Owners of private pools want the floor, walls and waterline scrubbed without doing it by hand. They need a corded, tracked robotic pool cleaner that one person can lift out, empty without turning it over, and put away.

We supply such cleaners to a large maker of pool equipment, which reopens the price every year. Works cost should start at 120 euros, without supply and cable, and leave room to fall. Owners replace worn parts with one screwdriver.

The robot lives in chlorinated or salted water and dries in full sun. It is often lifted by one hand while still full of water. It must join our existing floating cable, which ends in a two-pole plug with an M16 x 1 screw collar, and our poolside supply, which carries the only switch.

Our plant moulds plastics and rubber, makes its own tools, welds, prints, assembles and leak-tests. Nearby suppliers cast, forge, machine, stamp, extrude, bend tube and populate circuit boards; motors, seals and bearings come from catalogues.

| Need | Target or limit |
|---|---|
| Yearly volume | 30,000 |
| Length x width x height | at most 430 x 400 x 220 mm |
| Mass, drained, without cable | at most 7 kg |
| Debris held | at least 1 litre |
| Water filtered | 15 m³/h against 6 kPa |
| Scrubbed width | at least 230 mm |
| Speed on the floor | at least 0.15 m/s |
| Climbing | tiled walls, up to the waterline |
| Supply | 29 V DC, 5 A; rated draw at most 130 W |
| Sealing | IP68 at 3 m |
| Pull on the cord's connection | 100 N (IEC 60335-1) |
| Openings towards turning blades | must stop a 5.6 mm finger probe |
| Works cost | 120 euros |

---

**What the pool asks for**

Three jobs share 130 W: pumping, driving and scrubbing. Pumping 15 m³/h against 6 kPa is 25 W in the water (0.0042 m³/s x 6,000 Pa), so the pump gets the largest motor. At 3 m the water presses with 30 kPa on anything dry. The worst handling load is the lift: 6 kg of robot and perhaps 9 kg of trapped water, about 150 N on one grip.

**Emptying from above sets the layout**

A filter tray under the belly would be flat and simple. But a litre spread 20 mm deep takes 250 x 200 mm, and the owner must turn the wet robot over. I choose a deep basket that lifts out through a lid. It takes 160 x 77 mm of the deck at its rim and holds 1.2 litres.

Water enters a mouth 16 mm above the floor, rises through a flap into the basket, leaves through mesh walls and is pumped out of the top. The pump's axis stands 87 mm ahead of the basket's centre. The flap's throat, 104 x 20 mm, passes the flow at 2 m/s; that velocity head costs 2 of the 6 kPa.

**An axial pump that also presses the robot down**

A centrifugal wheel suits high pressure and small flow. Here 0.0042 m³/s at 0.6 m of head and 2,800 rpm gives a specific speed near 260, well into the axial range. A 70 mm impeller of 36 mm pitch would move 20 m³/h without slip, so 15 is reasonable. I expect it to need 0.18 N m; the 60 W motor gives 0.2.

The jet leaves upward. About 4.2 kg/s at 1.8 m/s presses the tracks down with 7.5 N. Foam in the nose brings the weight in water to an estimated 2 N, so this small force can hold the robot on a wall.

**Two gearmotors for tracks and brush**

Steering needs one motor per track. A third for the brush would add a gearmotor, a shaft seal and a bearing, and the cost aim rules it out. Instead each drive wheel carries a 68-tooth internal ring. A 16-tooth pinion from the motor drives it, and an equal gear takes power out to that side's half of the brush.

Direct drive at the wheel would need a third planetary stage. The two gearmotors already lie end to end with 6 mm between them, so the 4.25:1 reduction belongs in the wheel.

Each gearmotor gives 0.9 N m at 150 rpm. The brush takes about 0.3; the rest, times 4.25, is 2.5 N m, of which I count on 2 after losses. At the belt's 60.5 mm radius that is 33 N per track. One wheel turn moves 380 mm of track, so 35 rpm gives 0.22 m/s. The fin tips run at 0.59 m/s and therefore scrub. On a wall, grip runs out long before torque does.

**Keeping the gears in mesh**

At rated torque the pinion teeth carry 75 N (0.9 N m over 12 mm). This would rock the motor box on its four feet, so ribs of the hull rise into cradles round the box's two drive ports. Some give remains. The gears therefore have long teeth, and the pinion's hub passes the hull wall with about 0.65 mm of clearance all round, so that the hull does not load the motor's seal.

**Tracks that meet the wall first**

The front wheels are larger than the rear ones, 130 against 109 mm over the ribs, and the tracks lead the nose by 12 mm. A support roller carries the upper run over the rear bend. The tracks are endless TPU mouldings, 35 mm wide, with teeth inside. They are moulded about 8 mm short and stretched on, for a pull near 25 N, which saves a tensioner.

At peak drive both runs at an idler may reach 80 N, or 160 N on its axle. On a 33 x 28 mm bush that is 0.17 MPa. A drive wheel also bears its gears' forces, at most 230 N in all or 0.25 MPa, so plain acetal bushes replace ball bearings at all four wheels. This also serves the price.

**Three motors in one dry box**

Sealing each motor separately would multiply housings and cable glands. One glass-filled polypropylene box holds all three and the board. Only three shafts leave it, each through a lip seal. The cover's 2.5 mm cord lies in a 1.9 mm groove, squeezed by a quarter. At 3 m the cover carries about 650 N, hence ribs on both its faces.

The pump motor turns about 21 W into heat (79 W in, 58 W out). Its face lies on an anodised aluminium plate that passes through the cover and is washed by the intake.

**Shell and processes**

At 30,000 a year, injection moulding suits nearly every shell and running part. Side slides let the hull include its wheel pods and stubs, which saves brackets and their alignment. Walls are mostly 2.5 mm, with draft and rounded inner corners.

Deck, panels, lid and grille face the sun and are ASA. Hull, handle pocket and pump duct are cheaper ABS. The 16-tooth gears are acetal; the ring gears are moulded in one with the drive wheels, in glass-filled polypropylene. Shafts, the latch spring and screws are stainless 316. Flaps and the inlet seal are silicone. The brush axle and output shafts are turned, the motor plates stamped and the scraper extruded.

The grip bar belongs to the deck, with a foot at each end that ties it to the deck's flange. Three umbrella valves drain the hull; the one in the nose is lowest when the robot hangs from its handle.

**Wires that cross no joint**

The cord's socket enters the deck from below, so its flange takes the pull: 100 N on about 83 mm² is 1.2 MPa. A looped lead joins it to a second sealed socket on the box, and the deck can be lifted clear and unplugged without opening anything dry. There are no encoders. Motor current and an inertial sensor guide the robot.

**Building and servicing**

The drives go into the box's ports, each under its seal housing. The pump motor and board hang from the cover. The closed box is leak-tested, then gets impeller and duct and is screwed into the hull from below. Brush, gears, rollers and tracks follow; each track goes on with both its wheels. The deck comes next, then panels, basket and lid. The outlet grille is last: it traps the lid's hinge pins, and with it off the impeller lifts out.

Most screws are one size, ST4.2 x 13. Wheel covers snap off to reach a single screw per wheel.

**Check against the brief**

- Volume: not shown yet. Moulding suits 30,000 a year, but machine and assembly hours must be worked out.
- Size: met, 388 x 356 x 198 mm, within 430 x 400 x 220.
- Mass: to be weighed; the budget is 6.0 kg.
- Debris: met, 1.2 litres against 1.
- Flow: to be tested. The motor has only a tenth of torque in hand. A shortfall at 6 kPa calls for a steeper impeller and a stronger motor; a wider flap throat only lowers the pressure that the pump must overcome.
- Scrubbed width: met, 262 mm against 230, with a narrow break at each collar and at the middle.
- Speed: met by calculation, 0.22 m/s at rated torque against 0.15.
- Climbing: to be tested. Rearing up a wall needs a track friction near 0.8, so slick tile is a weak spot, and grip limits how far it rises at the waterline. Tracks that slip need a softer TPU.
- Supply: to be tested. The motors take 127 W at rated load (24 V x 5.3 A), which leaves under 3 W for drivers, leads and logic. With both tracks at their 1.2 A limit it reaches 137 W for moments, within the supply's 145 W. If the rated draw passes 130 W, the bridges must pulse the drives lower.
- IP68 at 3 m: to be tested, box by box.
- Cord pull: to be tested; the pressure under the flange is low.
- Finger probe: to be tested. Slots and guard bars leave about 5 mm.
- Cable: the M16 x 1 thread and two pins match. The plug's pin size, pitch and key aren't in the brief and must be checked on the cable itself.
- Lifting by one hand, full of water: to be tested before release, with 600 N between grip bar and hull, four times the 150 N lift, as is usual for carrying handles. If the bar, its feet or the deck's screws give way, they must be made stronger, at some cost in mass and price.
- One screwdriver for worn parts: met. Of the screws at these parts, only the latch's ST2.9 takes a smaller bit; a worn latch is changed with its lid. Common M3 screws would need a smaller bit at the brush and the impeller than the ST4.2 screws of wheels and rollers. The M3 pan-head screws here have the ST4.2's No. 2 cross recess, a catalogue part that may cost a little more; the gearheads take the same one, so that the plant can't mix two. A loose brush axle would turn with its screws, so a 3 mm pin through it sits in a slot of the right brush gear, and a hand on that half of the brush holds it. Even 1 N m on a screw is only 26 N at the fins' tips.
- Cost: not costed. The shared brush drive, plain bushes, ABS hull and common screw serve it. Parts, tools and labour must be summed against 120 euros, with room to fall.

Other points stay open. At peak torque the pinion's hub may use nearly all its clearance; the box's give must be worked out, and the hull's hole widened if they touch. The pinion overhangs its bearing by 40 mm, which also loads the gearhead; its maker must confirm that load, or the housing needs a second bearing. Acetal in chlorinated water needs a soak test, and so does the anodised plate in salt water; PBT and a tougher coating are the ways out. The ABS hull will age faster than the deck if left in the sun, where the brief has it dry, so it must become ASA unless a weathering test clears it.

design.py (build123d, millimetres) builds the pieces and their assembly, and ends with product, the parts list, where each made piece names the folder of its shop programs. Its other words: bodies: what moves as one, the first standing still; joins: how the copies of a body hold; joints: a tree, each at 0 in the pose drawn; after: joints that move first; holds_by: the pair that keeps a setting, or hand, or load; stops: copies that meet at the end of a range; couples: gears, screws, belts and cables; rolls: how it runs on the floor; springs: their two ends; cables: drawn only; order: each copy with the way it comes from, and how far; show: about six seconds of the product at work; comes_out: pulls right out; along: threaded on before the wire is fixed; bends: pressed aside as the other moves; limbs: a latch, tab or flap that bends as part of its piece; yearly: how many are made in a year; spec: the ratings, loads, sizes and flows of such a product; turn: leaves its place by turning; drives: what moves each axis. Part 1 of 3:

FILE: design.py
"""Corded, tracked robotic pool cleaner. x runs across, y forward (the handle is at the rear), z up."""

import math
from functools import cache

from build123d import *


# ---- Mouldings and their screws
WALL = 2.5
DRAFT, FINE, SHUT_OFF = 1, 0.6, 3  # degrees: on walls; on ribs, bores and teeth; on notches
INSIDE_R, OUTSIDE_R, ROOT_R = WALL / 2, 1.5 * WALL, 0.6  # where two walls meet; at the roots of ribs and in seats
GAP = 0.25  # between mouldings that pass each other
SCREW_D, SCREW_L, PILOT_D, CLEAR_D, BOSS_D = 4.2, 13, 3.3, 4.7, 8.4  # ST4.2
SMALL_D, SMALL_L, SMALL_PILOT_D, SMALL_CLEAR_D, SMALL_BOSS_D = 2.9, 9.5, 2.3, 3.3, 6  # ST2.9
PILOT_DEPTH = SCREW_L - WALL + 1

# ---- Plan outlines: height, half width, rear, front, corner radius rear and front, bow radius rear and front
FOOT = (28, 137.2, -164, 158.2, 102, 20.2, 320, 1198)
BELLY = (85, 138.2, -166.5, 159.2, 75, 21.2, 430, 1199)
WAIST = (127, 138.9, -168, 160, 67, 22, 470, 1200)
COVE = [(132.5, 140.8, -170, 161.3, 70, 23.4, 471, 1202), (136, 145.5, -175, 163.5, 76, 26, 474, 1207)]
BRIM = (145, 169, -199.5, 173, 100.5, 40.5, 490, 1230)
RIM = (151.5, 170.5, -201, 174.5, 102, 42, 491.5, 1231.5)  # tracks and brush lead the nose by 12, so that they meet a wall first
BAND = (164, 157.5, -186.5, 161.5, 88, 32, 478, 1220)
SHOULDER = (175, 141, -169, 147, 70, 22, 460, 1200)
CROWN = (185.8, 115, -129, 125, 41, 16, 800, 1700)
TOP = (195, 88.5, -91, 101, 10, 10, 3000, 3000)
RIM_Z, SHOULDER_Z, TOP_Z = RIM[0], SHOULDER[0], TOP[0]

# ---- Tracks: wheel radii are those of the belt's middle line
TRACK_IN, TRACK_OUT = 143, 178
TRACK_PITCH, TRACK_RIBS, TEETH_A_RIB = 6.55, 43, 3
BELT_T, TREAD_H, TREAD_ROOT, TREAD_TOP, TREAD_GROOVE = 3, 3, 9, 6.4, 1
TOOTH_H, TOOTH_ROOT, TOOTH_TIP, TOOTH_INSET = 2.5, 3.8, 1.9, 2.5
IDLER_TEETH, DRIVE_TEETH = 48, 58
IDLER_R, DRIVE_R = (n * TRACK_PITCH / math.tau for n in (IDLER_TEETH, DRIVE_TEETH))
ROLLER_D = 22
IDLER = (-125, IDLER_R + BELT_T / 2 + TREAD_H)
DRIVE = (121.3, DRIVE_R + BELT_T / 2 + TREAD_H)
ROLLER = (-86.5, 112.5)
TRACK_STRETCH = 2  # moulded so much short at each wheel: 7 of stretch is left after all play, and pulls with about 25 N in TPU of 90 Shore A
TRACK_PATH = [(IDLER[0] + TRACK_STRETCH, IDLER[1], IDLER_R), (DRIVE[0] - TRACK_STRETCH, DRIVE[1], DRIVE_R), (*ROLLER, ROLLER_D / 2 + TOOTH_H + BELT_T / 2)]

# ---- Ring gear and pinions
MODULE, PRESSURE, SHIFT, BACKLASH = 1.5, 20, 0.3, 0.25
PINION_TIP, PINION_ROOT, RING_TIP, RING_ROOT = 1.4, 1.05, 0.9, 1.6  # in modules from the pitch circle: long teeth stay in mesh as the wheel gives under load
RING_TEETH, PINION_TEETH = 68, 16
RING_RATIO = RING_TEETH / PINION_TEETH
MESH_DISTANCE = MODULE * (RING_TEETH - PINION_TEETH) / 2
MOTOR_ANGLE, BRUSH_ANGLE = 135, -45  # round the drive wheel, from ahead upward
MOTOR, BRUSH = ((DRIVE[0] + MESH_DISTANCE * math.cos(math.radians(a)), DRIVE[1] + MESH_DISTANCE * math.sin(math.radians(a))) for a in (MOTOR_ANGLE, BRUSH_ANGLE))
GEAR_IN, GEAR_OUT, GEAR_HUB_D, TOOTH_LEAD = 142.5, 154.5, 16, 1.2
PINION_HOLE_D = GEAR_HUB_D + 1  # the motor's pinion stands free in the hull's wall

# ---- Wheels and their stubs; places along the axles are distances from the middle plane
WHEEL_IN, WEB_IN, HUB_OUT, FLANGE_IN = 142, 160, 170, 175.8
STUB_D, STUB_SEAT, STUB_BOSS_OUT, STUB_OUT = 27.4, 140.3, 152, 170.4
STUB_BORE, STUB_LEAD, STUB_KEY_W, STUB_KEY_L = 22.6, 0.8, 4, 6
BUSH_D, BUSH_FLANGE_D, BUSH_PLAY, BUSH_NOSE, WHEEL_LEAD = 33, 38, 0.3, (1.4, 3), 0.8
COVER_HOOKS, HOOK_W, HOOK_SLOT_W, HOOK_T, BARB, BARB_RAMP, PRY_NOTCH = 4, 8, 7.2, 1.6, 0.6, 1, (3, 12)
COVER_T, COVER_DISH, COVER_CATCH = 2, TRACK_OUT - 1.5, WEB_IN + 0.1
ROLLER_PIN_D = 14
GEAR_BUSH_D, GEAR_BUSH_SEAT, GEAR_BUSH_L = 18, 140.2, 9

# ---- Hull
FLOOR_Z, BILGE_R, RIM_LAND = FOOT[0], 8, 1.6
POD_R, POD_OUT, POD_STEP_X, POD_STEP_Z, POD_TIP = 45.5, 141, 137.5, 92, (-100, 114, 3)
POD_FACE_X, POD_FACE_Z, POD_LEAN = 102, 90, 12.5
POD_CREASES = [(108, -141, 60), (127, -129, 104), (138, -79, 53)]  # where the right pod's face, top and front meet the tub; rounded
POD_ROOM_CREASES = [(130, -125, 102), (137, -82, 50), (119, -115, 29), (123, -126, 65), (123, -126, 69), (117, -130, 54)]  # the same inside it, and round its stub
BRUSH_R = BRUSH[1]
TUNNEL_R = BRUSH_R + 3
CHEEK_IN, CHEEK_OUT = 135.9, 138.6
CHEEK = [(*BRUSH, 17), (134, 78, 4), (108, 78, 4), (108, 38, 4)]
INLET_Y, INLET_W, INLET_L, INLET_LOW = -45, 112, 30, 16
SCRAPER_Y, SCRAPER_L, SCRAPER_T, SCRAPER_GRIP, SCRAPER_LOW = -68, 120, 3, 7, 15.5
FUNNEL_FRONT, FUNNEL_LOW, FUNNEL_T = (124, 100), 10, 2  # two keels lead the dirt from the brush's ends to the inlet
INLET_SEAL, INLET_SEAL_T, INLET_SEAL_GRIP, INLET_SEAL_LIP, INLET_SEAL_BITE = (123, 43, 10), 2, 4.5, 5, 0.7
GUIDE_X, GUIDE_PLAY, GUIDE_CATCH, GUIDE_KNEE_Z, GUIDE_TOP_Z = 55, 0.8, 12, 48, 68  # ramps that lead the basket home
DRAINS, DRAIN_D, DRAIN_PORT_D, DRAIN_PORT_R = [(0, -112), (0, 72)], 48, 11, 14
NOSE_DRAIN_Z = 103.5  # this one is lowest while the robot hangs by its handle
NOSE_DRAIN_Y = BELLY[3] + (NOSE_DRAIN_Z - BELLY[0]) * (WAIST[3] - BELLY[3]) / (WAIST[0] - BELLY[0])
STEM_D, FLAP_T = 5, 1.5
FLOOR_RIBS_X, FLOOR_RIBS_Y, FLOOR_RIB_H = (-100, 100), (-85, 2, 44), 6
CRADLE_REAR, CRADLE_T, CRADLE_PLAY, CRADLE_ROOM = 25, 2.8, 0.25, 2  # the long floor ribs rise to cradles that hold the motor box by its ports
CRADLE_SEAT_ANGLE, CRADLE_SEAT_L, CRADLE_LAND = 220, 8, 8  # the seat behind a port; its place is taken round the port, from ahead upward
CRADLE_RISE, CRADLE_LEAD = 7, (1.5, 4)  # the buttress ahead of a port ends so far above its axis, with a lead-in
DECK_SCREWS = [(s * x, y) for s in (-1, 1) for x, y in ((118, -159), (151.5, -70), (151.5, 28), (149.5, 131))]
DECK_SCREW_Z = 155.5
BAFFLE_INSET, BAFFLE_T = 5.5, 1.4  # a rib under the deck's flange closes the seam
SURROUND_Z = 140  # the surround's outer sides and the hull's notch lean 3 degrees about this height
SURROUND_BLEND = [(62, -0.4), (64.5, 1.7), (68.5, 3.8)]  # x, and how far it has risen into the brim

# ---- Deck, panels and handle
FLANGE_Z, CEILING_Z = RIM_Z - WALL, TOP_Z - 1.03 * WALL
BAR_HALF, BAR_LIP_Z, PANEL_LAND = 63.8, 148.5, 0.8
BAR_FOOT_W, BAR_FOOT_INSET = 4, 4.2  # a foot joins each end of the grip bar to the flange, under the panel
POCKET_HALF, POCKET_RIM, POCKET_FLOOR_Z, POCKET_R = 58.6, 4.4, 115.5, 13
POCKET_TOP = (196, POCKET_HALF + 0.8, -180.5, -98, 11, 12, 470, 3000)
POCKET_LOW = (RIM_Z, POCKET_HALF, -179, -118, 10, 12, 470, 3000)
POCKET_SLOPE = 20  # degrees, of its far wall
POCKET_EDGE_R = 1.2
BAR_NICKS, BAR_NICK_PITCH, BAR_NICK_R, BAR_NICK_Z = 3, 39.5, 3, 168.4
POCKET_FACE = [(-197, RIM_Z), (-196.5, 143), (-173, 133), (-170.5, 105)]
POCKET_SCREW_ROWS = {-150: 25, -132: 30}  # y and the depth that the boss is cored to
POCKET_SCREWS = [(s * 69, y) for s in (-1, 1) for y in POCKET_SCREW_ROWS]
PANEL_HOOKS = [(85, -171), (147, -30), (147, 45), (105, 151)]
PANEL_TABS, TAB_W, TAB_T, PANEL_BARB_Z = [(147, -100), (147, 115)], 8, 2, FLANGE_Z - 0.45
TRAY_HALF, TRAY_REAR, TRAY_FRONT, TRAY_Z, TRAY_R = 84, -87, 94, 183, 6
SUPPLY_AT, SUPPLY_THREAD, SUPPLY_H = (-120, -68, 175.5), 16, 11.5  # M16 x 1, for its locknut and the floating cable's screw collar
SUPPLY_WELL_D, SUPPLY_FLOOR, SUPPLY_AF, SUPPLY_NUT_H, SUPPLY_TAIL = 27, 3, 19, 3.5, 16
SOCKET_MOUTH, SOCKET_PIN_D, SOCKET_PIN_PITCH = (10.5, 4.4), 1.6, 4.4
RECESS_AT, RECESS_D = (-92.5, -104, 176), 22
EYE_W, EYE_H, EYE_BAR = 16, 10, 4  # in the recess: the cable's strain relief is hitched to it
FLOAT_IN, FLOAT_OUT, FLOAT_REAR, FLOAT_BRIDGE, FLOAT_FRONT = 86, 125, -12, 98, 138
FLOAT_KEEL_IN, FLOAT_KEEL_H = 104, 8  # the foam leaves about 2 N of weight in water, between the idlers and the drive wheels
FLOAT_TOP, FLOAT_H, FLOAT_BRIDGE_H, FLOAT_PEGS, FLOAT_PEG_W = 173, 36, 28, [(s * 110, y) for s in (-1, 1) for y in (14, 104)], 8

# ---- Lid, latch and outlet grille
HINGE_Y, HINGE_R, HINGE_X, HINGE_PIN_D, HINGE_PIN_L, LID_OPEN = 0, 4.5, 71, 4, 24, 100
HINGE_Z = TOP_Z - HINGE_R
LID_GAP, LID_NOTCH, SKIRT_T, SADDLE_HALF = 0.5, 8, 2, 5.5
FINGER_Y, FINGER_W, FINGER_L = -31, 30, 22  # a finger hooks in here while the thumb pushes the slide
LATCH_AT, LATCH_W, LATCH_L, LATCH_H, LATCH_TRAVEL = (40, -73), 24, 14, 3, 4
BOLT_Z, BOLT_T, BOLT_W, BOLT_NOSE, BOLT_TAIL, LATCH_STEM = 185.6, 3, 14, 16, 21, 7
BOLT_RAMP, BOLT_PLAY, CATCH_PLAY = 2.5, 0.3, 0.45
SPRING_D, SPRING_WIRE, SPRING_COILS, SPRING_FREE, SPRING_FITTED = 3.6, 0.4, 14, 19, 15
GRILLE_SCREWS, GRILLE_WELL_D = [(s * 72, y) for s in (-1, 1) for y in (16, 83)], 8.8
OUTLET_R, GRILLE_VANES, GRILLE_RINGS, GRILLE_DEPTH = 33.5, 8, (14.7, 21.3, 27.8), 8.5  # slots of 5 keep a child's finger out

# ---- Filter basket, 1.2 litres
BASKET_Y, BASKET_W, BASKET_L, BASKET_LOW, BASKET_WALL, BASKET_R, BASKET_LIP = INLET_Y, 154, 71, 38, 2, 8, 3
BASKET_SEAT = 178.5
BASKET_TOP = BASKET_SEAT + BASKET_WALL
MESH_T, MESH_H, MESH_Z, MESH_LONG, MESH_SHORT, MULLION = 0.5, 110, 101, 130, 48, 4
CHIMNEY_W, CHIMNEY_L = 108, 28
THROAT_Z, THROAT_W, THROAT_L, FLAP_STEMS, FLAP_LIFT, FLAP_PAD_T = 58, 104, 20, (-45, -15, 15, 45), 70, 2.4
GRIP_W, GRIP_H, GRIP_WELL, PLUG_SKIRT = 12, 16, (56, 19), 5
CLIP_W, CLIP_T, CLIP_BARB, CLIP_CATCH_Z, CLIP_WINDOW = 20, 1.8, 0.8, 167, (16, 8)
CLIP_BARB_W, CLIP_CATCH = CLIP_WINDOW[0] - 3, CLIP_CATCH_Z - 0.2 - BASKET_TOP

# ---- Sealed motor box
BOX_PLAN, BOX_R = [(44, 6), (95, 54), (95, 132), (-95, 132), (-95, 54), (-44, 6)], 8
BOX_LOW, SEAM_Z, BOX_TOP, BOX_FLANGE = 42, 124, 137, 5.5
BOX_SCREWS = [(s * x, y) for s in (-1, 1) for x, y in ((28, -2.2), (66, 15.5), (97, 44.5), (97.4, 136.4), (33, 140.2))]
BOX_DOWELS, DOWEL_D = [(0, 140), (-81, 29.5)], 3
BOX_FEET = [(s * x, y) for s in (-1, 1) for x, y in ((35, 22), (70, 88))]
COVER_RIBS_X, COVER_RIB_H = (-72, -35, 0, 35, 72), 7
CORD_D, CORD_OUT, CORD_GROOVE_W, CORD_GROOVE_H = 2.5, 1.2, 3.3, 1.9
DESICCANT_AT, DESICCANT_D, DESICCANT_H, DESICCANT_CUP = (58, 62), 20, 32, 8
BOX_SOCKET_AT, GASKET_T, GASKET_SQUEEZE = (-58, 41), 1, 0.2
SOCKET_D, SOCKET_H, SOCKET_THREAD, SOCKET_NUT_AF, SOCKET_NUT_H = 16, 7, 12, 17, 5
LEAD_D, LEAD_TURN, BOOT_L, BOOT_Z = 6, 235, 22, 12

# ---- Drive cartridges: 36 mm planetary gearmotor, 27:1 in two stages
GEARHEAD_FACE, GEARHEAD_D, GEARHEAD_L, CAN_L = 95, 36, 33, 57
GEARHEAD_PILOT_D, GEARHEAD_PCD, GEARHEAD_THREAD_L = 22, 28, 7
GEARHEAD_SHAFT_D, GEARHEAD_SHAFT_L, GEARHEAD_FLAT_L, TERMINAL_R = 8, 20, 15, 11.8
PLATE_D, PLATE_T, PLATE_BORE, PLATE_SLOT_W, PLATE_NOTCH_D = 42.8, 2, GEARHEAD_PILOT_D + 0.1, 3.2, 5
SPIGOT_D, PORT_D, PORT_OUT, PORT_SCREW_R, PORT_SCREW_ANGLES = 43, 51, 108, 32, (30, 150, 270)
PORT_RING_CORD, PORT_GROOVE_W = 2, 3
BEARING_IN, BEARING_D, BEARING_W = 105.8, 21, 5  # 6801
BEARING_SEAT_D = BEARING_D - 0.05  # bored after moulding
SEAL_IN, SEAL_D, SEAL_W = 112.4, 22, 7  # 12 x 22 x 7
SHAFT_IN, COLLAR_D, COLLAR_OUT, SHAFT_STEP_D, SET_SCREW_X = 98, 16, 105, 14.4, 102
JOURNAL_D, JOURNAL_OUT, SHAFT_END_D, SHAFT_FLAT, SHAFT_OUT = 12, 121, 10, 4, 134
SHAFT_BORE_D, SHAFT_DRILL_D, SHAFT_BORE_OUT, SHAFT_TAP_L, SHAFT_DRILL_L = 8.02, 7.8, 116, 9.5, 11.5
SHAFT_CHAMFER, SEAL_LEAD = 0.5, (0.6, 1.5)

# ---- Pump
PUMP_Y, PUMP_D, PUMP_LOW, PUMP_FACE_Z, PUMP_EAR_R, PUMP_PILOT_D = 42, 63, 50, 123, 38, 22
PUMP_SHAFT_D, PUMP_END_D, PUMP_FLAT, PUMP_STEP_Z, PUMP_SHAFT_TOP = 8, 6, 2.2, 154, 168
ARMATURE_D, ARMATURE_Z, ARMATURE_L = 44, 63, 34
PUMP_SEAL_Z, PUMP_SEAL_D = 127.5, 19  # 8 x 19 x 7
COOLER_D, COOLER_BOSS_D, COOLER_HOLE_D, COOLER_PILOT_D, COOLER_CHAMFER = PUMP_D, 52, 14, PUMP_PILOT_D + 0.1, 0.5
COOLER_RING_D, COOLER_RING_CORD, COOLER_RING_ROOM, COOLER_GROOVE_W = 56, 2, 1.55, 2.8
COOLER_STEP_Z, COOLER_PILOT_Z = BOX_TOP - WALL - COOLER_RING_ROOM, PUMP_SEAL_Z - 0.3
IMPELLER_D, IMPELLER_HUB_D, BLADES, BLADE_SWEEP, BLADE_PITCH, BLADE_Z = 70, 24, 5, 58, 36, 159
BLADE_PROFILE = (0.5, 0.9, 1, 0.9, 0.5)  # share of its full thickness, from edge to edge
DUCT_LOW, DUCT_TOP, DUCT_R, DUCT_LEG_R, DUCT_LEG_ANGLE = 154, TRAY_Z - WALL - 0.5, IMPELLER_D / 2 + 1, 48, 90
DUCT_MOUTH_R = IMPELLER_D / 2 + 0.5  # the impeller lifts out through it
GUARD_BARS, GUARD_R, GUARD_BAR = 36, 39.5, (3.4, 1.8)  # gaps of 5 round the intake

# ---- Brush
AXLE_D, AXLE_HALF, AXLE_CHAMFER, AXLE_TAP_L, AXLE_DRILL_L = 6, 135.2, 0.5, 8.5, 10.5
AXLE_PIN_D, AXLE_PIN_L, AXLE_PIN_AT = 3, 10, 117.5  # it keys the axle to the right brush gear, so that a hand on the brush can hold it
CORE_D, CORE_IN, CORE_OUT, CORE_COLLAR_D, CORE_COLLAR_W, CORE_KEYS = 40, 0.3, 131.7, 48, 3, 4
HEX_AF, HEX_L = 11, 16
SLEEVE_L, SLEEVE_T, FINS, FIN_T = 63.5, 3.2, 10, 2.3
FIN_BITE = 0.9  # a fin reaches up to so far past the floor, and folds as it scrubs

# ---- Control board: it hangs face down, so its own x runs to the robot's left
BOARD_AT, BOARD_T = (0, 100, 125), 1.6
BOARD_PLAN = [(-60, -22), (38, -22), (38, -45), (76, -45), (76, 27), (-60, 27)]
BOARD_HOLES, BOARD_HOLE_D = [(-55, -17), (-55, 22), (0, 22), (71, 22), (71, -20)], 3.2
PLUG_PITCH, PLUG_H, PLUG_HOLE_D = 3.96, 16.5, 1.7  # JST VH
MOTOR_PLUGS = {"J2": (22, 20), "J3": (-22, 20), "J4": (48, -38)}  # left drive, right drive, pump: two ways
PLUGS = {"J1": (68, -38), **MOTOR_PLUGS}  # the supply's has three ways and no middle pin, so that no motor's lead closes a circuit on it, nor its own on theirs
PLUG_SPAN = {name: PLUG_PITCH if name in MOTOR_PLUGS else 2 * PLUG_PITCH for name in PLUGS}

UP = (Align.CENTER, Align.CENTER, Align.MIN)


# ======================================================================== Shared features
def tan(degrees):
    return math.tan(math.radians(degrees))


def polar(r, degrees, centre=(0, 0)):
    return centre[0] + r * math.cos(math.radians(degrees)), centre[1] + r * math.sin(math.radians(degrees))


def axle(side, at, turn=0):
    """The place of a piece on a cross axle through at = (y, z): its z runs outward from the middle plane, its x stands at turn."""
    return Location(Plane((0, *at), x_dir=(0, *polar(1, turn)), z_dir=(side, 0, 0)))


def oblong(x0, x1, y0, y1, r=0):
    with BuildSketch() as outline:
        with Locations(((x0 + x1) / 2, (y0 + y1) / 2)):
            RectangleRounded(x1 - x0, y1 - y0, r) if r else Rectangle(x1 - x0, y1 - y0)
    return outline.sketch


def centred(w, h, r=0, at=(0, 0)):
    return oblong(at[0] - w / 2, at[0] + w / 2, at[1] - h / 2, at[1] + h / 2, r)


def figure(*points, r=0):
    """A polygon, with its corners rounded by r."""
    with BuildSketch() as outline:
        with BuildLine():
            Polyline(*points, close=True)
        make_face()
        if r:
            fillet(outline.vertices(), r)
    return outline.sketch


def plan(row, inset=0.0):
    """A plan outline with bowed ends, round corners and straight sides."""
    half, rear, front = row[1] - inset, row[2] + inset, row[3] - inset
    with BuildSketch() as outline:
        with BuildLine():
            sides = []
            for end, way, r, bow in ((rear, -1, row[4] - inset, row[6] - inset), (front, 1, row[5] - inset, row[7] - inset)):
                turn = math.degrees(math.asin((half - r) / (bow - r)))
                corner = polar(bow - r, way * (90 - turn), (0, end - way * bow))
                arc = [polar(r, way * (90 - turn) * share, corner) for share in (1, 0.5, 0)]
                ThreePointArc((-arc[0][0], arc[0][1]), (0, end), arc[0])
                for s in (-1, 1):
                    ThreePointArc(*[(s * x, y) for x, y in arc])
                sides.append(corner[1])
            for s in (-1, 1):
                Line((s * half, sides[0]), (s * half, sides[1]))
        make_face()
    return outline.sketch


def level(row, inset=0.0, z=None):
    return Pos(0, 0, row[0] if z is None else z) * plan(row, inset)


def wrap_angles(circles):
    """Where a band round circles (x, y, r), listed anticlockwise, meets and leaves each."""
    leave = [math.degrees(math.atan2(b[1] - a[1], b[0] - a[0]) - math.acos((a[2] - b[2]) / math.dist(a[:2], b[:2]))) for a, b in zip(circles, circles[1:] + circles[:1])]
    return [(leave[k - 1], leave[k - 1] + (leave[k] - leave[k - 1]) % 360) for k in range(len(circles))]


def wrapped(circles, grow=0.0):
    arcs = [[polar(c[2] + grow, a, c) for a in (meet, (meet + leave) / 2, leave)] for c, (meet, leave) in zip(circles, wrap_angles(circles))]
    with BuildSketch() as outline:
        with BuildLine():
            for k, arc in enumerate(arcs):
                Line(arcs[k - 1][2], arc[0])
                ThreePointArc(*arc)
        make_face()
    return outline.sketch


def drafted(outline, wide, narrow, draft=DRAFT, mode=Mode.ADD, r=0):
    """Extrudes an outline from height wide to height narrow, leaning in by the draft; r rounds its narrow end."""
    solid = Solid.extrude_taper(outline.face(), (0, 0, abs(narrow - wide)), draft)
    solid = solid.fillet(r, solid.edges().group_by(Axis.Z)[-1]) if r else solid
    add(Pos(0, 0, wide) * (solid if narrow > wide else solid.mirror(Plane.XY)), mode=mode)


def straight(outline, z0, z1, mode=Mode.ADD):
    add(Solid.extrude(Pos(0, 0, z0) * outline.face(), (0, 0, z1 - z0)), mode=mode)


def round_off(z, r=INSIDE_R):
    """Rounds the edges that the last feature left at height z."""
    fillet(edges(Select.LAST).filter_by_position(Axis.Z, z - 0.01, z + 0.01), r)


def round_near(*points, r=INSIDE_R):
    """Rounds the edge that passes nearest to each point, with all that run on smoothly from it."""
    fillet([edges().sort_by_distance(point)[0] for point in points], r)


def round_bosses(d, places, r=INSIDE_R):
    """Rounds the roots of upright bosses that stand on a curved wall."""
    fillet([edge for edge in edges().filter_by(GeomType.BSPLINE) if any(abs(math.dist(tuple(edge.center())[:2], at) - d / 2) < 0.5 for at in places)], r)


def rooted(outline, root, tip, draft=FINE, r=INSIDE_R):
    """A drafted wall or rib that stands on a flat face at height root, with a fillet all round its foot."""
    size = outline.bounding_box()
    with BuildPart() as wall:
        straight(oblong(size.min.X - 2 * r, size.max.X + 2 * r, size.min.Y - 2 * r, size.max.Y + 2 * r), root - math.copysign(r / 2, tip - root), root)
        drafted(outline, root, tip, draft)
        round_off(root, r)
    add(wall.part)


def turned(*points, mode=Mode.ADD):
    """Revolves a section of (radius, height) points about z."""
    add(Solid.revolve(Face(Wire.make_polygon([(r, 0, z) for r, z in points])), 360, Axis.Z), mode=mode)


def peg(d, tip, root, draft=FINE, mode=Mode.ADD):
    """A round boss that is d across at its tip and grows toward its root."""
    turned((0, tip), (d / 2, tip), (d / 2 + abs(root - tip) * tan(draft), root), (0, root), mode=mode)


def pocket(d, floor, mouth):
    peg(d, floor, mouth, mode=Mode.SUBTRACT)


def bore(d, z0, z1, chamfer_at_z1=0.0):
    lead = math.copysign(chamfer_at_z1, z1 - z0)
    turned((0, z0), (d / 2, z0), *([(d / 2, z1 - lead)] if lead else []), (d / 2 + abs(lead), z1), (0, z1), mode=Mode.SUBTRACT)


def pilot(d, floor, mouth):
    """A cored hole for a tapping screw or a pin, d across under its lead-in."""
    lead = math.copysign(0.12 * d, mouth - floor)
    turned((0, floor), (d / 2 - abs(mouth - lead - floor) * tan(FINE), floor), (d / 2, mouth - lead), (d / 2 + abs(lead), mouth), (0, mouth), mode=Mode.SUBTRACT)


def flatted(d, flat):
    """A shaft's section with one flat, so far from its axis toward +x."""
    with BuildSketch() as outline:
        Circle(d / 2)
        with Locations((flat + d / 2, 0)):
            Rectangle(d, d, mode=Mode.SUBTRACT)
    return outline.sketch


def hexagon(across):
    return figure(*[polar(across / math.sqrt(3), 60 * k) for k in range(6)])


def involute_gear(teeth, root, tip, fatter):
    """A spur gear's outline with a tooth on +x; each flank stands out by fatter from its nominal place."""
    pitch = MODULE * teeth / 2
    base = pitch * math.cos(math.radians(PRESSURE))
    roll = lambda r: math.tan(math.acos(min(base / r, 1))) - math.acos(min(base / r, 1))
    half = lambda r: math.degrees((math.pi / 2 + 2 * SHIFT * tan(PRESSURE)) / teeth + fatter / base + roll(pitch) - roll(r))
    start = max(base, root)
    flank = [(r, half(r)) for r in (start, (start + tip) / 2, tip)]
    edges = []
    for k in range(teeth):
        at = lambda r, a: (*polar(r, 360 * k / teeth + a), 0)
        rise, fall = [at(r, -a) for r, a in flank], [at(r, a) for r, a in flank[::-1]]
        feet = at(root, -half(start)), at(root, half(start))
        edges += [Edge.make_line(feet[0], rise[0])] if root < base else []
        edges += [Edge.make_three_point_arc(*rise), Edge.make_line(rise[2], fall[0]), Edge.make_three_point_arc(*fall)]
        edges += [Edge.make_line(fall[2], feet[1])] if root < base else []
        edges.append(Edge.make_line(feet[1], at(root, 360 / teeth - half(start))))
    return Face(Wire(edges))


# ======================================================================== Hull
def tunnel_outline(grow=0.0):
    """The brush tunnel, seen from the side: open downward and ahead."""
    r = TUNNEL_R + grow
    foot = polar(r, 177, BRUSH)
    with BuildSketch() as outline:
        with BuildLine():
            ThreePointArc(foot, polar(r, 135, BRUSH), polar(r, 90, BRUSH))
            Polyline(polar(r, 90, BRUSH), (220, BRUSH[1] + r), (220, 0), (foot[0] - foot[1] * tan(3), 0), foot)
        make_face()
    return outline.sketch


@cache
def hull_body(inset=0.0):
    """The tub with its flared brim; with an inset, what lies so far inside its skin."""
    cove = [level(WAIST, inset), level(COVE[0], 0.8 * inset, COVE[0][0] + 0.6 * inset), level(COVE[1], 0.4 * inset, COVE[1][0] + 0.92 * inset)]
    with BuildPart() as body:
        loft([level(FOOT, inset, FLOOR_Z + inset), level(BELLY, inset), cove[0]])
        fillet(body.edges().group_by(Axis.Z)[0], BILGE_R - inset)
        loft(cove)
        loft([cove[-1], level(BRIM, inset, BRIM[0] + 0.7 * inset), level(RIM, inset, RIM_Z - RIM_LAND), level(RIM, inset, RIM_Z + (2 if inset else 0))], ruled=True)
        with Locations(Plane.YZ):
            straight(tunnel_outline(inset), -TRACK_OUT, TRACK_OUT, Mode.SUBTRACT)
        if inset == WALL:  # where the tunnel meets floor, sides and nose
            round_near((0, BRUSH[0] - TUNNEL_R - WALL, FLOOR_Z + WALL))
    return body.part


def pod_face(inset=0.0):
    """The leaning inner face of the right pod."""
    return Plane((POD_FACE_X, 0, POD_FACE_Z), z_dir=(1, 0, tan(POD_LEAN))).offset(inset)


def cheek_face():
    """The inner face of the right cheek, which closes the brush tunnel."""
    return Plane((CHEEK_IN, 0, FLOOR_Z), z_dir=(1, 0, tan(FINE)))


@cache
def pod():
    """The right wheel pod: a drop-shaped shell, open toward its wheel."""
    outline = [(*IDLER, POD_R), POD_TIP]
    blunt = [tip + (wheel - tip) * WALL / (POD_R - POD_TIP[2]) for wheel, tip in zip(*outline)]  # the room ends in a rounder tip than the shell
    with BuildPart() as room:
        with Locations(Plane.YZ):
            drafted(wrapped([outline[0], blunt], -2.2), POD_OUT + 1, POD_FACE_X - 10, FINE)
        split(bisect_by=pod_face(WALL))
        fillet(room.faces().sort_by(Axis.X)[0].edges(), INSIDE_R)
    with BuildPart() as hub:
        with Locations(axle(1, IDLER)):
            add(stub(POD_FACE_X - 2, POD_R - 1.5))
        split(bisect_by=pod_face(WALL / 2))
    with BuildPart() as shell:
        with Locations(Plane.YZ):
            drafted(wrapped(outline, 0.3), POD_FACE_X - 10, POD_OUT, FINE)
            straight(oblong(RIM[2], 0, POD_STEP_Z, RIM_Z), POD_STEP_X, TRACK_OUT, Mode.SUBTRACT)
        split(bisect_by=pod_face())
        add(room.part, mode=Mode.SUBTRACT)
        add(hub.part)
    return shell.part


@cache
def stub(root, rib_r, foot=None):
    """A hollow wheel stub along z, with its screw boss, keyways for the bush, and ribs that the bush stands on. foot: the flat face that it blends into"""
    with BuildPart() as part:
        peg(STUB_D, STUB_OUT, root)
        peg(STUB_BORE, STUB_OUT, root, -FINE, Mode.SUBTRACT)
        peg(STUB_BORE - 1, STUB_OUT - STUB_LEAD - 0.5, STUB_OUT, 45, Mode.SUBTRACT)
        peg(BOSS_D, STUB_BOSS_OUT, root)
        if foot:
            peg(STUB_D + 4 * INSIDE_R, foot, root, 0)
            fillet(part.edges().filter_by_position(Axis.Z, foot - 0.01, foot + 0.01).sort_by(SortBy.RADIUS)[:-1], INSIDE_R)
        with PolarLocations(0, 4, 45):
            drafted(oblong(STUB_BORE / 2 + 1, rib_r, -1.1, 1.1), root, STUB_SEAT, FINE)
        drafted(centred(2 * STUB_D, STUB_KEY_W + 0.2), STUB_OUT, STUB_OUT - STUB_KEY_L, FINE, Mode.SUBTRACT)
    return part.part


def pocket_section(grow, lean=DRAFT):
    """The U of the handle pocket, seen from behind; it runs on above the rim."""
    low, high = POCKET_FLOOR_Z - grow, RIM_Z + 10
    half = lambda z: POCKET_HALF + grow + (SURROUND_Z - RIM_Z) * tan(DRAFT) + (z - SURROUND_Z) * tan(lean)
    with BuildSketch() as outline:
        add(figure((-half(high), high), (-half(low), low), (half(low), low), (half(high), high)))
        fillet(outline.vertices().group_by(Axis.Y)[0], POCKET_R + grow)
    return outline.sketch


def drain_seats():
    """The places of the umbrella valves on the hull's skin, with z inward."""
    return [*(Pos(x, y, FLOOR_Z) for x, y in DRAINS), Pos(0, NOSE_DRAIN_Y, NOSE_DRAIN_Z) * Rot(90, 0, 0)]


def drain_holes():
    """An umbrella valve's holes, as (place, diameter)."""
    return [((0, 0), STEM_D), *((polar(DRAIN_PORT_R, a), DRAIN_PORT_D) for a in range(0, 360, 60))]


def inlet_seal_outline(grow=0.0):
    w, length, r = INLET_SEAL
    return centred(w + 2 * grow, length + 2 * grow, r + grow)


def basket_guide(half):
    """A rib along +x with a ramp, for a wall of the basket that stands so far from its middle at the seat"""
    face = half - (BASKET_SEAT - GUIDE_KNEE_Z) * tan(DRAFT) + GUIDE_PLAY
    back = face + GUIDE_CATCH + 2
    with BuildPart() as rib:
        rooted(oblong(face - 2, back + 1, -1.1, 1.1), FLOOR_Z + WALL, GUIDE_TOP_Z, r=ROOT_R)
        with Locations(Plane.XZ):
            straight(figure((face - 0.25, FLOOR_Z), (face, GUIDE_KNEE_Z), (face + GUIDE_CATCH, GUIDE_TOP_Z), (back, GUIDE_TOP_Z), (back + 0.7, FLOOR_Z)), -2, 2, Mode.INTERSECT)
    return rib.part


def port_cradle():
    """A rib about x = 0 with a sloping seat behind a port of the motor box, and a buttress from the nose ahead of it, so that the teeth's force can't rock the box on its feet"""
    (y, z), (lead_w, lead_h), nose = MOTOR, CRADLE_LEAD, WAIST[3]
    r, room = PORT_D / 2 + CRADLE_PLAY, BOSS_D / 2 + CRADLE_ROOM
    low, top = z - PORT_SCREW_R - room, z + CRADLE_RISE
    upper, lower = (polar(CRADLE_SEAT_L / 2, CRADLE_SEAT_ANGLE + way, polar(r, CRADLE_SEAT_ANGLE, MOTOR)) for way in (-90, 90))
    flank = [(y + r + (height - z) * tan(FINE), height) for height in (z - PORT_D / 4, top - lead_h)]
    outline = figure((CRADLE_REAR, FLOOR_Z), (upper[0] - CRADLE_LAND, upper[1]), upper, lower, (y - room, low), (y + room, low), *flank, (y + r + lead_w, top), (nose, top), (nose, FLOOR_Z))
    with BuildPart() as rib:
        drafted(oblong(-CRADLE_T / 2, CRADLE_T / 2, CRADLE_REAR - 2, nose + 2), FLOOR_Z, top + 1, FINE)
        with Locations(Plane.YZ):
            straight(outline, -CRADLE_T, CRADLE_T, Mode.INTERSECT)
    return rib.part


def funnel_keel():
    """The right keel, from the scraper's end to the brush's, with a ramp at each end"""
    rear = (SCRAPER_L / 2 + 1.5, SCRAPER_Y - 2)
    length, turn = math.dist(rear, FUNNEL_FRONT), math.degrees(math.atan2(FUNNEL_FRONT[1] - rear[1], FUNNEL_FRONT[0] - rear[0]))
    with BuildPart() as keel:
        rooted(oblong(0, length, -FUNNEL_T / 2, FUNNEL_T / 2), FLOOR_Z, FUNNEL_LOW, r=ROOT_R)
        with Locations(Plane.XZ):
            straight(figure((-1, FLOOR_Z + 1), (-1, INLET_LOW + 0.5), (52, FUNNEL_LOW), (length - 30, FUNNEL_LOW), (length - 1, FLOOR_Z + 1)), -2, 2, Mode.INTERSECT)
    return keel.part.moved(Location((*rear, 0), turn))


def surround_blend():
    """The blend from the right side of the handle's surround into the brim."""
    (y0, z0), (y1, z1) = POCKET_FACE[1:3]
    section = figure((y0 + 2.5, z0 + 3), (y0 + 2.5, z0 - 0.7), (y1 - 1, z1 + 0.7), (y1 + 6, z1 - 4), (y1 + 12, z1 - 4), (y1 + 12, z0 + 3))
    with BuildPart() as blend:
        loft([Plane.YZ.offset(x) * Pos(0.5 * rise, rise) * section for x, rise in SURROUND_BLEND])
    return blend.part


def make_hull():
    floor = FLOOR_Z + WALL
    with BuildPart() as cheek:
        with Locations(Plane.YZ):
            drafted(wrapped(CHEEK), CHEEK_IN - 2, CHEEK_OUT)
        split(bisect_by=cheek_face())
    with BuildPart() as fittings:  # ribs and bosses inside
        for x in FLOOR_RIBS_X:
            drafted(oblong(x - 0.8, x + 0.8, WAIST[2], WAIST[3]), FLOOR_Z, floor + FLOOR_RIB_H, FINE)
            with Locations((x, 0)):
                add(port_cradle())
        for y in FLOOR_RIBS_Y:
            drafted(oblong(FLOOR_RIBS_X[0], FLOOR_RIBS_X[1], y - 0.8, y + 0.8), FLOOR_Z, floor + FLOOR_RIB_H, FINE)
        loft([level(RIM, BAFFLE_INSET - 0.2, COVE[1][0]), level(RIM, BAFFLE_INSET, FLANGE_Z - 0.1)], ruled=True)
        loft([level(RIM, BAFFLE_INSET + BAFFLE_T + 0.2, COVE[1][0]), level(RIM, BAFFLE_INSET + BAFFLE_T, FLANGE_Z - 0.1)], ruled=True, mode=Mode.SUBTRACT)
        with Locations(*DECK_SCREWS):
            peg(BOSS_D, DECK_SCREW_Z - WALL, COVE[0][0])
        add(hull_body(WALL / 2), mode=Mode.INTERSECT)
    with BuildPart() as hull:
        add([pod(), pod().mirror(Plane.YZ)])
        add(hull_body())
        for creases, r in ((POD_CREASES, INSIDE_R), (POD_ROOM_CREASES, ROOT_R)):
            round_near(*[(side * x, y, z) for side in (-1, 1) for x, y, z in creases], r=r)
        add([surround_blend(), surround_blend().mirror(Plane.YZ)])
        add(hull_body(WALL), mode=Mode.SUBTRACT)
        add([fittings.part, cheek.part, cheek.part.mirror(Plane.YZ)])
        round_near(*[(side * CHEEK_IN, *polar(TUNNEL_R, 135, BRUSH)) for side in (-1, 1)])
        roots = hull.edges().filter_by(Axis.Y).filter_by_position(Axis.Z, floor - 0.1, floor + 0.1).filter_by_position(Axis.Y, CRADLE_REAR, MOTOR[0])
        fillet([edge for x in FLOOR_RIBS_X for edge in roots.filter_by_position(Axis.X, x - CRADLE_T, x + CRADLE_T)], ROOT_R)  # round the cradles, from the floor up to the nose
        round_bosses(BOSS_D, DECK_SCREWS, ROOT_R)
        with Locations(Plane.XZ):  # the notch for the handle pocket
            straight(pocket_section(POCKET_RIM + GAP, SHUT_OFF), 155, -RIM[2] + 5, Mode.SUBTRACT)
        for side in (-1, 1):
            with Locations(axle(side, IDLER)):
                pilot(PILOT_D, STUB_BOSS_OUT - 31.5, STUB_BOSS_OUT)
            with Locations(axle(side, DRIVE)):
                add(stub(CHEEK_OUT - 1.6, BUSH_FLANGE_D / 2, CHEEK_OUT))
                pilot(PILOT_D, STUB_BOSS_OUT - PILOT_DEPTH, STUB_BOSS_OUT)
            with Locations(axle(side, ROLLER)):  # socket and boss for the roller's pin
                turned((ROLLER_PIN_D / 2, CHEEK_OUT - 1), (ROLLER_PIN_D / 2 + 2.2, CHEEK_OUT - 1), (ROLLER_PIN_D / 2 + 2.1, WHEEL_IN), (ROLLER_PIN_D / 2 + 0.1, WHEEL_IN))
                round_near((side * WAIST[1], ROLLER[0], ROLLER[1] + ROLLER_PIN_D / 2 + 2.2), r=ROOT_R)
                peg(BOSS_D, STUB_BOSS_OUT, CHEEK_OUT - 1)
                pilot(PILOT_D, STUB_BOSS_OUT - PILOT_DEPTH, STUB_BOSS_OUT)
            with Locations(axle(side, BRUSH)):  # the seat of the gear's bush
                peg(GEAR_BUSH_D + 2 * WALL, GEAR_BUSH_SEAT, CHEEK_OUT - 1.6)
                fillet(hull.edges(Select.LAST).filter_by(GeomType.CIRCLE).sort_by(SortBy.RADIUS)[-1], ROOT_R)
                bore(GEAR_BUSH_D - 0.08, JOURNAL_OUT + 10, GEAR_BUSH_SEAT, 0.5)
            with Locations(axle(side, MOTOR)):
                bore(PINION_HOLE_D, JOURNAL_OUT + 10, GEAR_BUSH_SEAT)
        with Locations(*DECK_SCREWS):
            pilot(PILOT_D, DECK_SCREW_Z - WALL - PILOT_DEPTH, DECK_SCREW_Z - WALL)
        with Locations(*BOX_FEET):  # collars for the feet of the motor box
            peg(BOSS_D + 4.4, floor + 4, floor)
            round_off(floor, ROOT_R)
            pocket(BOSS_D + 0.4, floor, floor + 4)
            bore(CLEAR_D, FLOOR_Z, floor)
        with Locations((0, INLET_Y)):  # the inlet: a mouth below the floor, and above it the groove of its seal
            rooted(centred(INLET_W, INLET_L, 6), FLOOR_Z, INLET_LOW)
            drafted(inlet_seal_outline(INLET_SEAL_T + 1.6), floor, floor + INLET_SEAL_GRIP, FINE)
            drafted(inlet_seal_outline(INLET_SEAL_T + 0.05), floor + INLET_SEAL_GRIP, floor, FINE, Mode.SUBTRACT)
            drafted(inlet_seal_outline(), floor, floor + INLET_SEAL_GRIP, FINE)
            drafted(inlet_seal_outline(-1.6), floor + INLET_SEAL_GRIP, floor, FINE, Mode.SUBTRACT)
            drafted(centred(INLET_W - 4.2, INLET_L - 4.2, 4), INLET_LOW, floor, DRAFT, Mode.SUBTRACT)
            with PolarLocations(0, 2):
                add(basket_guide(BASKET_W / 2))
            with GridLocations(2 * GUIDE_X, 0, 2, 1):
                with PolarLocations(0, 2, 90):
                    add(basket_guide(BASKET_L / 2))
        add([funnel_keel(), funnel_keel().mirror(Plane.YZ)])
        with Locations((0, SCRAPER_Y)):
            rooted(centred(SCRAPER_L + 3.4, SCRAPER_T + 3.8, 1), FLOOR_Z, FLOOR_Z - SCRAPER_GRIP, r=ROOT_R)
            drafted(centred(SCRAPER_L - 0.4, SCRAPER_T), FLOOR_Z - SCRAPER_GRIP, FLOOR_Z, FINE, Mode.SUBTRACT, ROOT_R)
        with Locations(*drain_seats()):
            for at, d in drain_holes():
                with Locations(at):
                    bore(d, -1, WALL + 1)
    return hull.part


# ======================================================================== Deck, corner panels, handle pocket
@cache
def band(inset=0.0, low=RIM_Z):
    """The steep band between rim and shoulder."""
    with BuildPart() as body:
        loft([level(RIM, inset, RIM_Z + PANEL_LAND), level(BAND, inset), level(SHOULDER, inset)])
        straight(plan(RIM, inset), low, RIM_Z + PANEL_LAND)
    return body.part


@cache
def deck_body(inset=0.0):
    """Crown, skirt, grip bar and nose; with an inset, what lies so far inside their skin."""
    low = FLANGE_Z - (3 if inset else 0)
    shoulder = SHOULDER_Z - 0.75 * inset
    with BuildPart() as crown:
        loft([level(SHOULDER, inset, shoulder), level(CROWN, 0, CROWN[0] - 1.08 * inset), level(TOP, 0, TOP_Z - 1.03 * inset)])
        if not inset:  # the handle's opening has a round edge
            loft([level(POCKET_LOW), level(POCKET_TOP)], ruled=True, mode=Mode.SUBTRACT)
            fillet(crown.edges(Select.LAST).filter_by_position(Axis.Z, SHOULDER_Z + 2, TOP_Z), POCKET_EDGE_R)
    with BuildPart() as body:
        add(band(1.6 * inset, low if inset else RIM_Z))
        drafted(centred(2 * (BAR_HALF - inset), 420), low, SHOULDER_Z - 0.4 - inset, FINE, Mode.INTERSECT)
        loft([level(SHOULDER, inset - 0.45, low), level(SHOULDER, inset, shoulder)], ruled=True)
        add(crown.part)
    return body.part


def tray_outline(inset=0.0):
    return oblong(-TRAY_HALF + inset, TRAY_HALF - inset, TRAY_REAR + inset, TRAY_FRONT - inset, TRAY_R - inset)


def hook_slots():
    return [(s * (x + 1.4), y) for s in (-1, 1) for x, y in PANEL_HOOKS]


def latch_notch():
    """The room under the catch that the latch bolt slides into."""
    with BuildPart() as notch:
        drafted(oblong(LATCH_AT[0] - BOLT_W / 2 - 1.3, LATCH_AT[0] + BOLT_W / 2 + 1.3, TRAY_REAR - 4.5, TRAY_REAR + 1.3), BASKET_SEAT - WALL - 1, BOLT_Z + BOLT_T + CATCH_PLAY, SHUT_OFF)
    return notch.part


def eye_window():
    """The way through the cable's eye; it is open below, and lets air out as the robot sinks."""
    with BuildPart() as window:
        with Locations(RECESS_AT):
            drafted(centred(EYE_W - 2 * EYE_BAR, EYE_BAR + 1.8), -WALL - 0.5, EYE_H - EYE_BAR, SHUT_OFF)
    return window.part


def basket_seat(grow):
    return centred(BASKET_W + 2 * grow, BASKET_L + 2 * grow, BASKET_R + grow, (0, BASKET_Y))

def make_deck():
    with BuildPart() as fittings:  # all that hangs from the skin
        loft([level(POCKET_LOW, -WALL), level(POCKET_TOP, -WALL)], ruled=True)
        rooted(tray_outline(-WALL), CEILING_Z, TRAY_Z - WALL, DRAFT)
        drafted(basket_seat(BASKET_LIP + 0.6 + WALL), TRAY_Z - WALL, BASKET_SEAT - WALL, r=WALL)
        round_off(TRAY_Z - WALL)
        with Locations(*GRILLE_SCREWS):
            peg(BOSS_D, TRAY_Z - PILOT_DEPTH - 2, TRAY_Z - WALL)
        round_off(TRAY_Z - WALL, ROOT_R)
        with GridLocations(15, 0, 7, 1):  # ribs in the grip bar
            drafted(oblong(-0.8, 0.8, RIM[2], POCKET_LOW[2]), SHOULDER_Z, RIM_Z, FINE)
        with GridLocations(2 * (BAR_HALF - 3.2), 0, 2, 1):  # webs between the pocket's corners and the bar's ends
            drafted(oblong(-2, 2, POCKET_LOW[2] + 5, POCKET_LOW[2] + 16), SHOULDER_Z, RIM_Z, FINE)
        with Locations(*POCKET_SCREWS):
            peg(BOSS_D, RIM_Z, TOP_Z)
        with Locations(*FLOAT_PEGS):
            with PolarLocations(0, 2, 0, 180):
                drafted(centred(FLOAT_PEG_W + 0.8, 2.2), TOP_Z, FLOAT_TOP - 22, FINE)
                drafted(centred(2 * FLOAT_PEG_W, 2.2), TOP_Z, FLOAT_TOP, FINE)
        with Locations(SUPPLY_AT):
            peg(SUPPLY_WELL_D + 4.5, -SUPPLY_FLOOR, 20)
            drafted(hexagon(SUPPLY_AF + 3.8), -SUPPLY_FLOOR, -SUPPLY_FLOOR - WALL)  # keeps the socket from turning
            drafted(hexagon(SUPPLY_AF + 0.4), -SUPPLY_FLOOR - WALL, -SUPPLY_FLOOR, mode=Mode.SUBTRACT)
        with Locations(RECESS_AT):
            peg(RECESS_D + 4.5, -WALL, 20)
        add(deck_body(WALL / 2), mode=Mode.INTERSECT)
    with BuildPart() as feet:  # of the grip bar
        drafted(oblong(-BAR_HALF - BAR_FOOT_W, BAR_HALF + BAR_FOOT_W, RIM[2] - 5, POCKET_LOW[3]), FLANGE_Z, RIM_Z + WALL, r=INSIDE_R)
        add(band(BAR_FOOT_INSET, FLANGE_Z), mode=Mode.INTERSECT)
    with BuildPart() as deck:
        straight(plan(RIM, WALL + 1.2), FLANGE_Z, RIM_Z)
        straight(centred(2 * (BAR_HALF - 1.2), 420), FLANGE_Z, RIM_Z, Mode.SUBTRACT)
        add(deck_body())
        fillet([edge for edge in deck.edges().filter_by_position(Axis.Z, RIM_Z - 0.01, RIM_Z + 0.01) if abs(edge.center().X) > BAR_HALF and edge.is_interior], INSIDE_R)
        add(feet.part)
        add(deck_body(WALL), mode=Mode.SUBTRACT)
        add(fittings.part)
        straight(oblong(-BAR_HALF - 1.2, BAR_HALF + 1.2, RIM[2] - 5, TRAY_REAR), FLANGE_Z, RIM_Z, Mode.SUBTRACT)
        loft([level(POCKET_LOW), level(POCKET_TOP)], ruled=True, mode=Mode.SUBTRACT)
        with BuildSketch(Plane.XY.offset(RIM_Z)):  # the lip that the fingers pull on
            add(plan(POCKET_LOW, -WALL))
            add(plan(POCKET_LOW), mode=Mode.SUBTRACT)
            add(oblong(-POCKET_HALF + 0.5, POCKET_HALF - 0.5, RIM[2], POCKET_LOW[2] + 8), mode=Mode.INTERSECT)
        extrude(amount=BAR_LIP_Z - RIM_Z)
        with BuildSketch(Plane.XZ.offset(-POCKET_LOW[2] - 6)):  # nicks in the bar's crest
            with Locations((0, BAR_NICK_Z + BAR_NICK_R)):
                with GridLocations(BAR_NICK_PITCH, 0, BAR_NICKS, 1):
                    Circle(BAR_NICK_R)
        extrude(amount=12, mode=Mode.SUBTRACT)
        for x, y in POCKET_SCREWS:
            with Locations((x, y)):
                pilot(PILOT_D, RIM_Z + POCKET_SCREW_ROWS[y], RIM_Z)
        with Locations(*DECK_SCREWS):  # cups over the hull's bosses
            peg(BOSS_D + 5.4, DECK_SCREW_Z, RIM_Z)
            round_off(RIM_Z)
            pocket(BOSS_D + 1.4, DECK_SCREW_Z - WALL, FLANGE_Z)
            round_off(DECK_SCREW_Z - WALL, ROOT_R)
            bore(CLEAR_D + 0.8, FLANGE_Z, DECK_SCREW_Z)
        with Locations(*hook_slots()):
            straight(centred(3.2, HOOK_W + 0.6), FLANGE_Z, RIM_Z, Mode.SUBTRACT)
        with Locations(*[(s * x, y) for s in (-1, 1) for x, y in PANEL_TABS]):
            straight(centred(TAB_T - 0.3, TAB_W + 0.4), FLANGE_Z, RIM_Z, Mode.SUBTRACT)
        drafted(tray_outline(), TOP_Z, TRAY_Z, mode=Mode.SUBTRACT, r=INSIDE_R)  # the tray for lid and grille
        drafted(basket_seat(BASKET_LIP + 0.6), TRAY_Z, BASKET_SEAT, mode=Mode.SUBTRACT, r=ROOT_R)
        straight(basket_seat(0.5), BASKET_SEAT - WALL, BASKET_SEAT, Mode.SUBTRACT)
        add(latch_notch(), mode=Mode.SUBTRACT)
        with Locations((0, PUMP_Y)):
            bore(2 * DUCT_MOUTH_R, TRAY_Z - WALL, TRAY_Z)
        with Locations(*GRILLE_SCREWS):
            pilot(PILOT_D, TRAY_Z - PILOT_DEPTH, TRAY_Z)
        with Locations((0, HINGE_Y)):
            with PolarLocations(0, 2):  # saddles of the hinge pins
                pin_end = HINGE_X + HINGE_PIN_L / 2 + 0.4
                drafted(oblong(HINGE_X + 0.3, TRAY_HALF + 0.5, -SADDLE_HALF, SADDLE_HALF), TRAY_Z, TOP_Z - WALL, FINE)
                straight(oblong(HINGE_X, pin_end, -HINGE_PIN_D / 2 - 0.1, HINGE_PIN_D / 2 + 0.1), HINGE_Z - HINGE_PIN_D / 2, TOP_Z, Mode.SUBTRACT)
                drafted(oblong(HINGE_X + 2.6, pin_end, WALL - SADDLE_HALF, SADDLE_HALF - WALL), TRAY_Z - WALL, HINGE_Z - 4, FINE, Mode.SUBTRACT)
        with Locations(SUPPLY_AT):  # room for a box spanner, and for the cable's collar
            pocket(SUPPLY_WELL_D, 0, 20)
            round_off(SUPPLY_AT[2], ROOT_R)
            bore(SUPPLY_THREAD + 0.3, 0, -SUPPLY_FLOOR, 0.4)
        with Locations(RECESS_AT):
            pocket(RECESS_D, 0, 20)
            round_off(RECESS_AT[2])
            drafted(centred(EYE_W, EYE_BAR + 1, 1.5), 0, EYE_H, SHUT_OFF)
        add(eye_window(), mode=Mode.SUBTRACT)
        round_near((SHOULDER[1] - WALL, 0, SHOULDER_Z - WALL))
        round_near((0, POCKET_TOP[3], CEILING_Z - WALL))
        round_bosses(BOSS_D + 0.6, POCKET_SCREWS, ROOT_R)
        round_bosses(RECESS_D + 4.5, [RECESS_AT[:2]], ROOT_R)
    return deck.part


@cache
def make_right_corner_panel():
    with BuildPart() as hooks:
        with Locations(*PANEL_HOOKS):
            drafted(oblong(-0.3, HOOK_T + 0.3, -HOOK_W / 2 - 0.3, HOOK_W / 2 + 0.3), SHOULDER_Z, FLANGE_Z - 3.1, FINE)
            with Locations(Plane.XZ):  # the barb's back slopes, so that the panel can be prised off the deck screws
                straight(figure((0.5, FLANGE_Z + 0.3), (-BARB - 0.2, PANEL_BARB_Z), (-BARB - 0.2, PANEL_BARB_Z - 0.5), (0.5, FLANGE_Z - 3.1)), -HOOK_W / 2 + 0.5, HOOK_W / 2 - 0.5)
        with Locations(*PANEL_TABS):  # they enter first, and keep the barbs in their catch
            drafted(centred(TAB_T, TAB_W), SHOULDER_Z, FLANGE_Z - 4, FINE)
        add(band(1.8, FLANGE_Z - 5), mode=Mode.INTERSECT)
    with BuildPart() as panel:
        add(band())
        add(band(3.6, FLANGE_Z), mode=Mode.SUBTRACT)
        straight(plan(SHOULDER, -0.35), FLANGE_Z, TOP_Z, Mode.SUBTRACT)
        straight(oblong(-TRACK_OUT, BAR_HALF + 0.2, -210, 210), FLANGE_Z, TOP_Z, Mode.SUBTRACT)
        add(hooks.part)
    return panel.part


def make_left_corner_panel():
    with BuildPart() as panel:
        add(make_right_corner_panel())
        mirror(about=Plane.YZ, mode=Mode.REPLACE)
    return panel.part


@cache
def pocket_body(grow=0.0):
    with BuildPart() as body:
        with Locations(Plane.XZ):
            straight(pocket_section(grow), 100, 210)
        far_wall = Plane((0, POCKET_LOW[3], RIM_Z), z_dir=(0, -1, tan(POCKET_SLOPE))).offset(-grow)
        split(bisect_by=far_wall)
        fillet(body.faces().sort_by(Axis.Y)[-1].edges().sort_by(Axis.Z)[:-1], POCKET_LOW[5] + grow)
    return body.part


def pocket_side():
    """What lies ahead of the pocket's face and below the rim, seen from the side."""
    with BuildSketch() as outline:
        add(figure(*POCKET_FACE, (-90, POCKET_FACE[-1][1]), (-90, RIM_Z)))
        for corner, r in ((POCKET_FACE[1], 4), (POCKET_FACE[2], 10)):
            fillet(outline.vertices().sort_by_distance((*corner, 0))[0], r)
    return outline.sketch


def make_handle_pocket():
    with BuildPart() as scoop:
        with Locations(Plane.XZ):  # the rim, which fills the hull's notch
            straight(pocket_section(POCKET_RIM, SHUT_OFF), 150, 210)
        split(bisect_by=Plane((0, -159, RIM_Z), z_dir=(0, -1, tan(DRAFT))))
        add(pocket_body(WALL))
        with Locations(Plane.YZ):
            straight(pocket_side(), -TRAY_HALF, TRAY_HALF, Mode.INTERSECT)
        x, (y0, y1) = POCKET_SCREWS[-1][0], (y for _, y in POCKET_SCREWS[-2:])
        straight(oblong(-x - 5, x + 5, y0 - 5, y1 + 5, 4), RIM_Z - WALL, RIM_Z)
        add(pocket_body(), mode=Mode.SUBTRACT)
        with Locations(*POCKET_SCREWS):
            bore(CLEAR_D, RIM_Z - WALL, RIM_Z)
    return scoop.part


def make_float():
    """A horseshoe of closed-cell foam in the nose, trapped between the deck's pegs and the box cover; its top is at z = 0"""
    side = [(FLOAT_IN, FLOAT_BRIDGE), (FLOAT_IN, FLOAT_REAR), (FLOAT_OUT, FLOAT_REAR), (FLOAT_OUT, FLOAT_FRONT - 14), (FLOAT_OUT - 14, FLOAT_FRONT - 2), (FLOAT_IN, FLOAT_FRONT)]
    with BuildPart() as block:
        drafted(figure(*side, *[(-x, y) for x, y in side[::-1]], r=8), 0, -FLOAT_H, 1.5)
        drafted(centred(2 * FLOAT_IN, 3 * FLOAT_FRONT), -FLOAT_H, -FLOAT_BRIDGE_H, 5, Mode.SUBTRACT)  # clears the ribs of the box cover
        with GridLocations(FLOAT_KEEL_IN + FLOAT_OUT - 1, 0, 2, 1):  # it reaches down beside the box
            drafted(oblong((FLOAT_KEEL_IN - FLOAT_OUT + 1) / 2, (FLOAT_OUT - 1 - FLOAT_KEEL_IN) / 2, FLOAT_REAR + 1, FLOAT_FRONT - 16, 8), -FLOAT_H, -FLOAT_H - FLOAT_KEEL_H, 1.5)
        with Locations(*FLOAT_PEGS):
            pocket(FLOAT_PEG_W - 1.8, 0, -FLOAT_H - FLOAT_KEEL_H)
    return block.part


# ======================================================================== Lid, latch, outlet grille
SPRING_Y = LATCH_AT[1] + LATCH_STEM / 2 + 2
SPRING_Z = TOP_Z - WALL - SPRING_D / 2 - 0.15
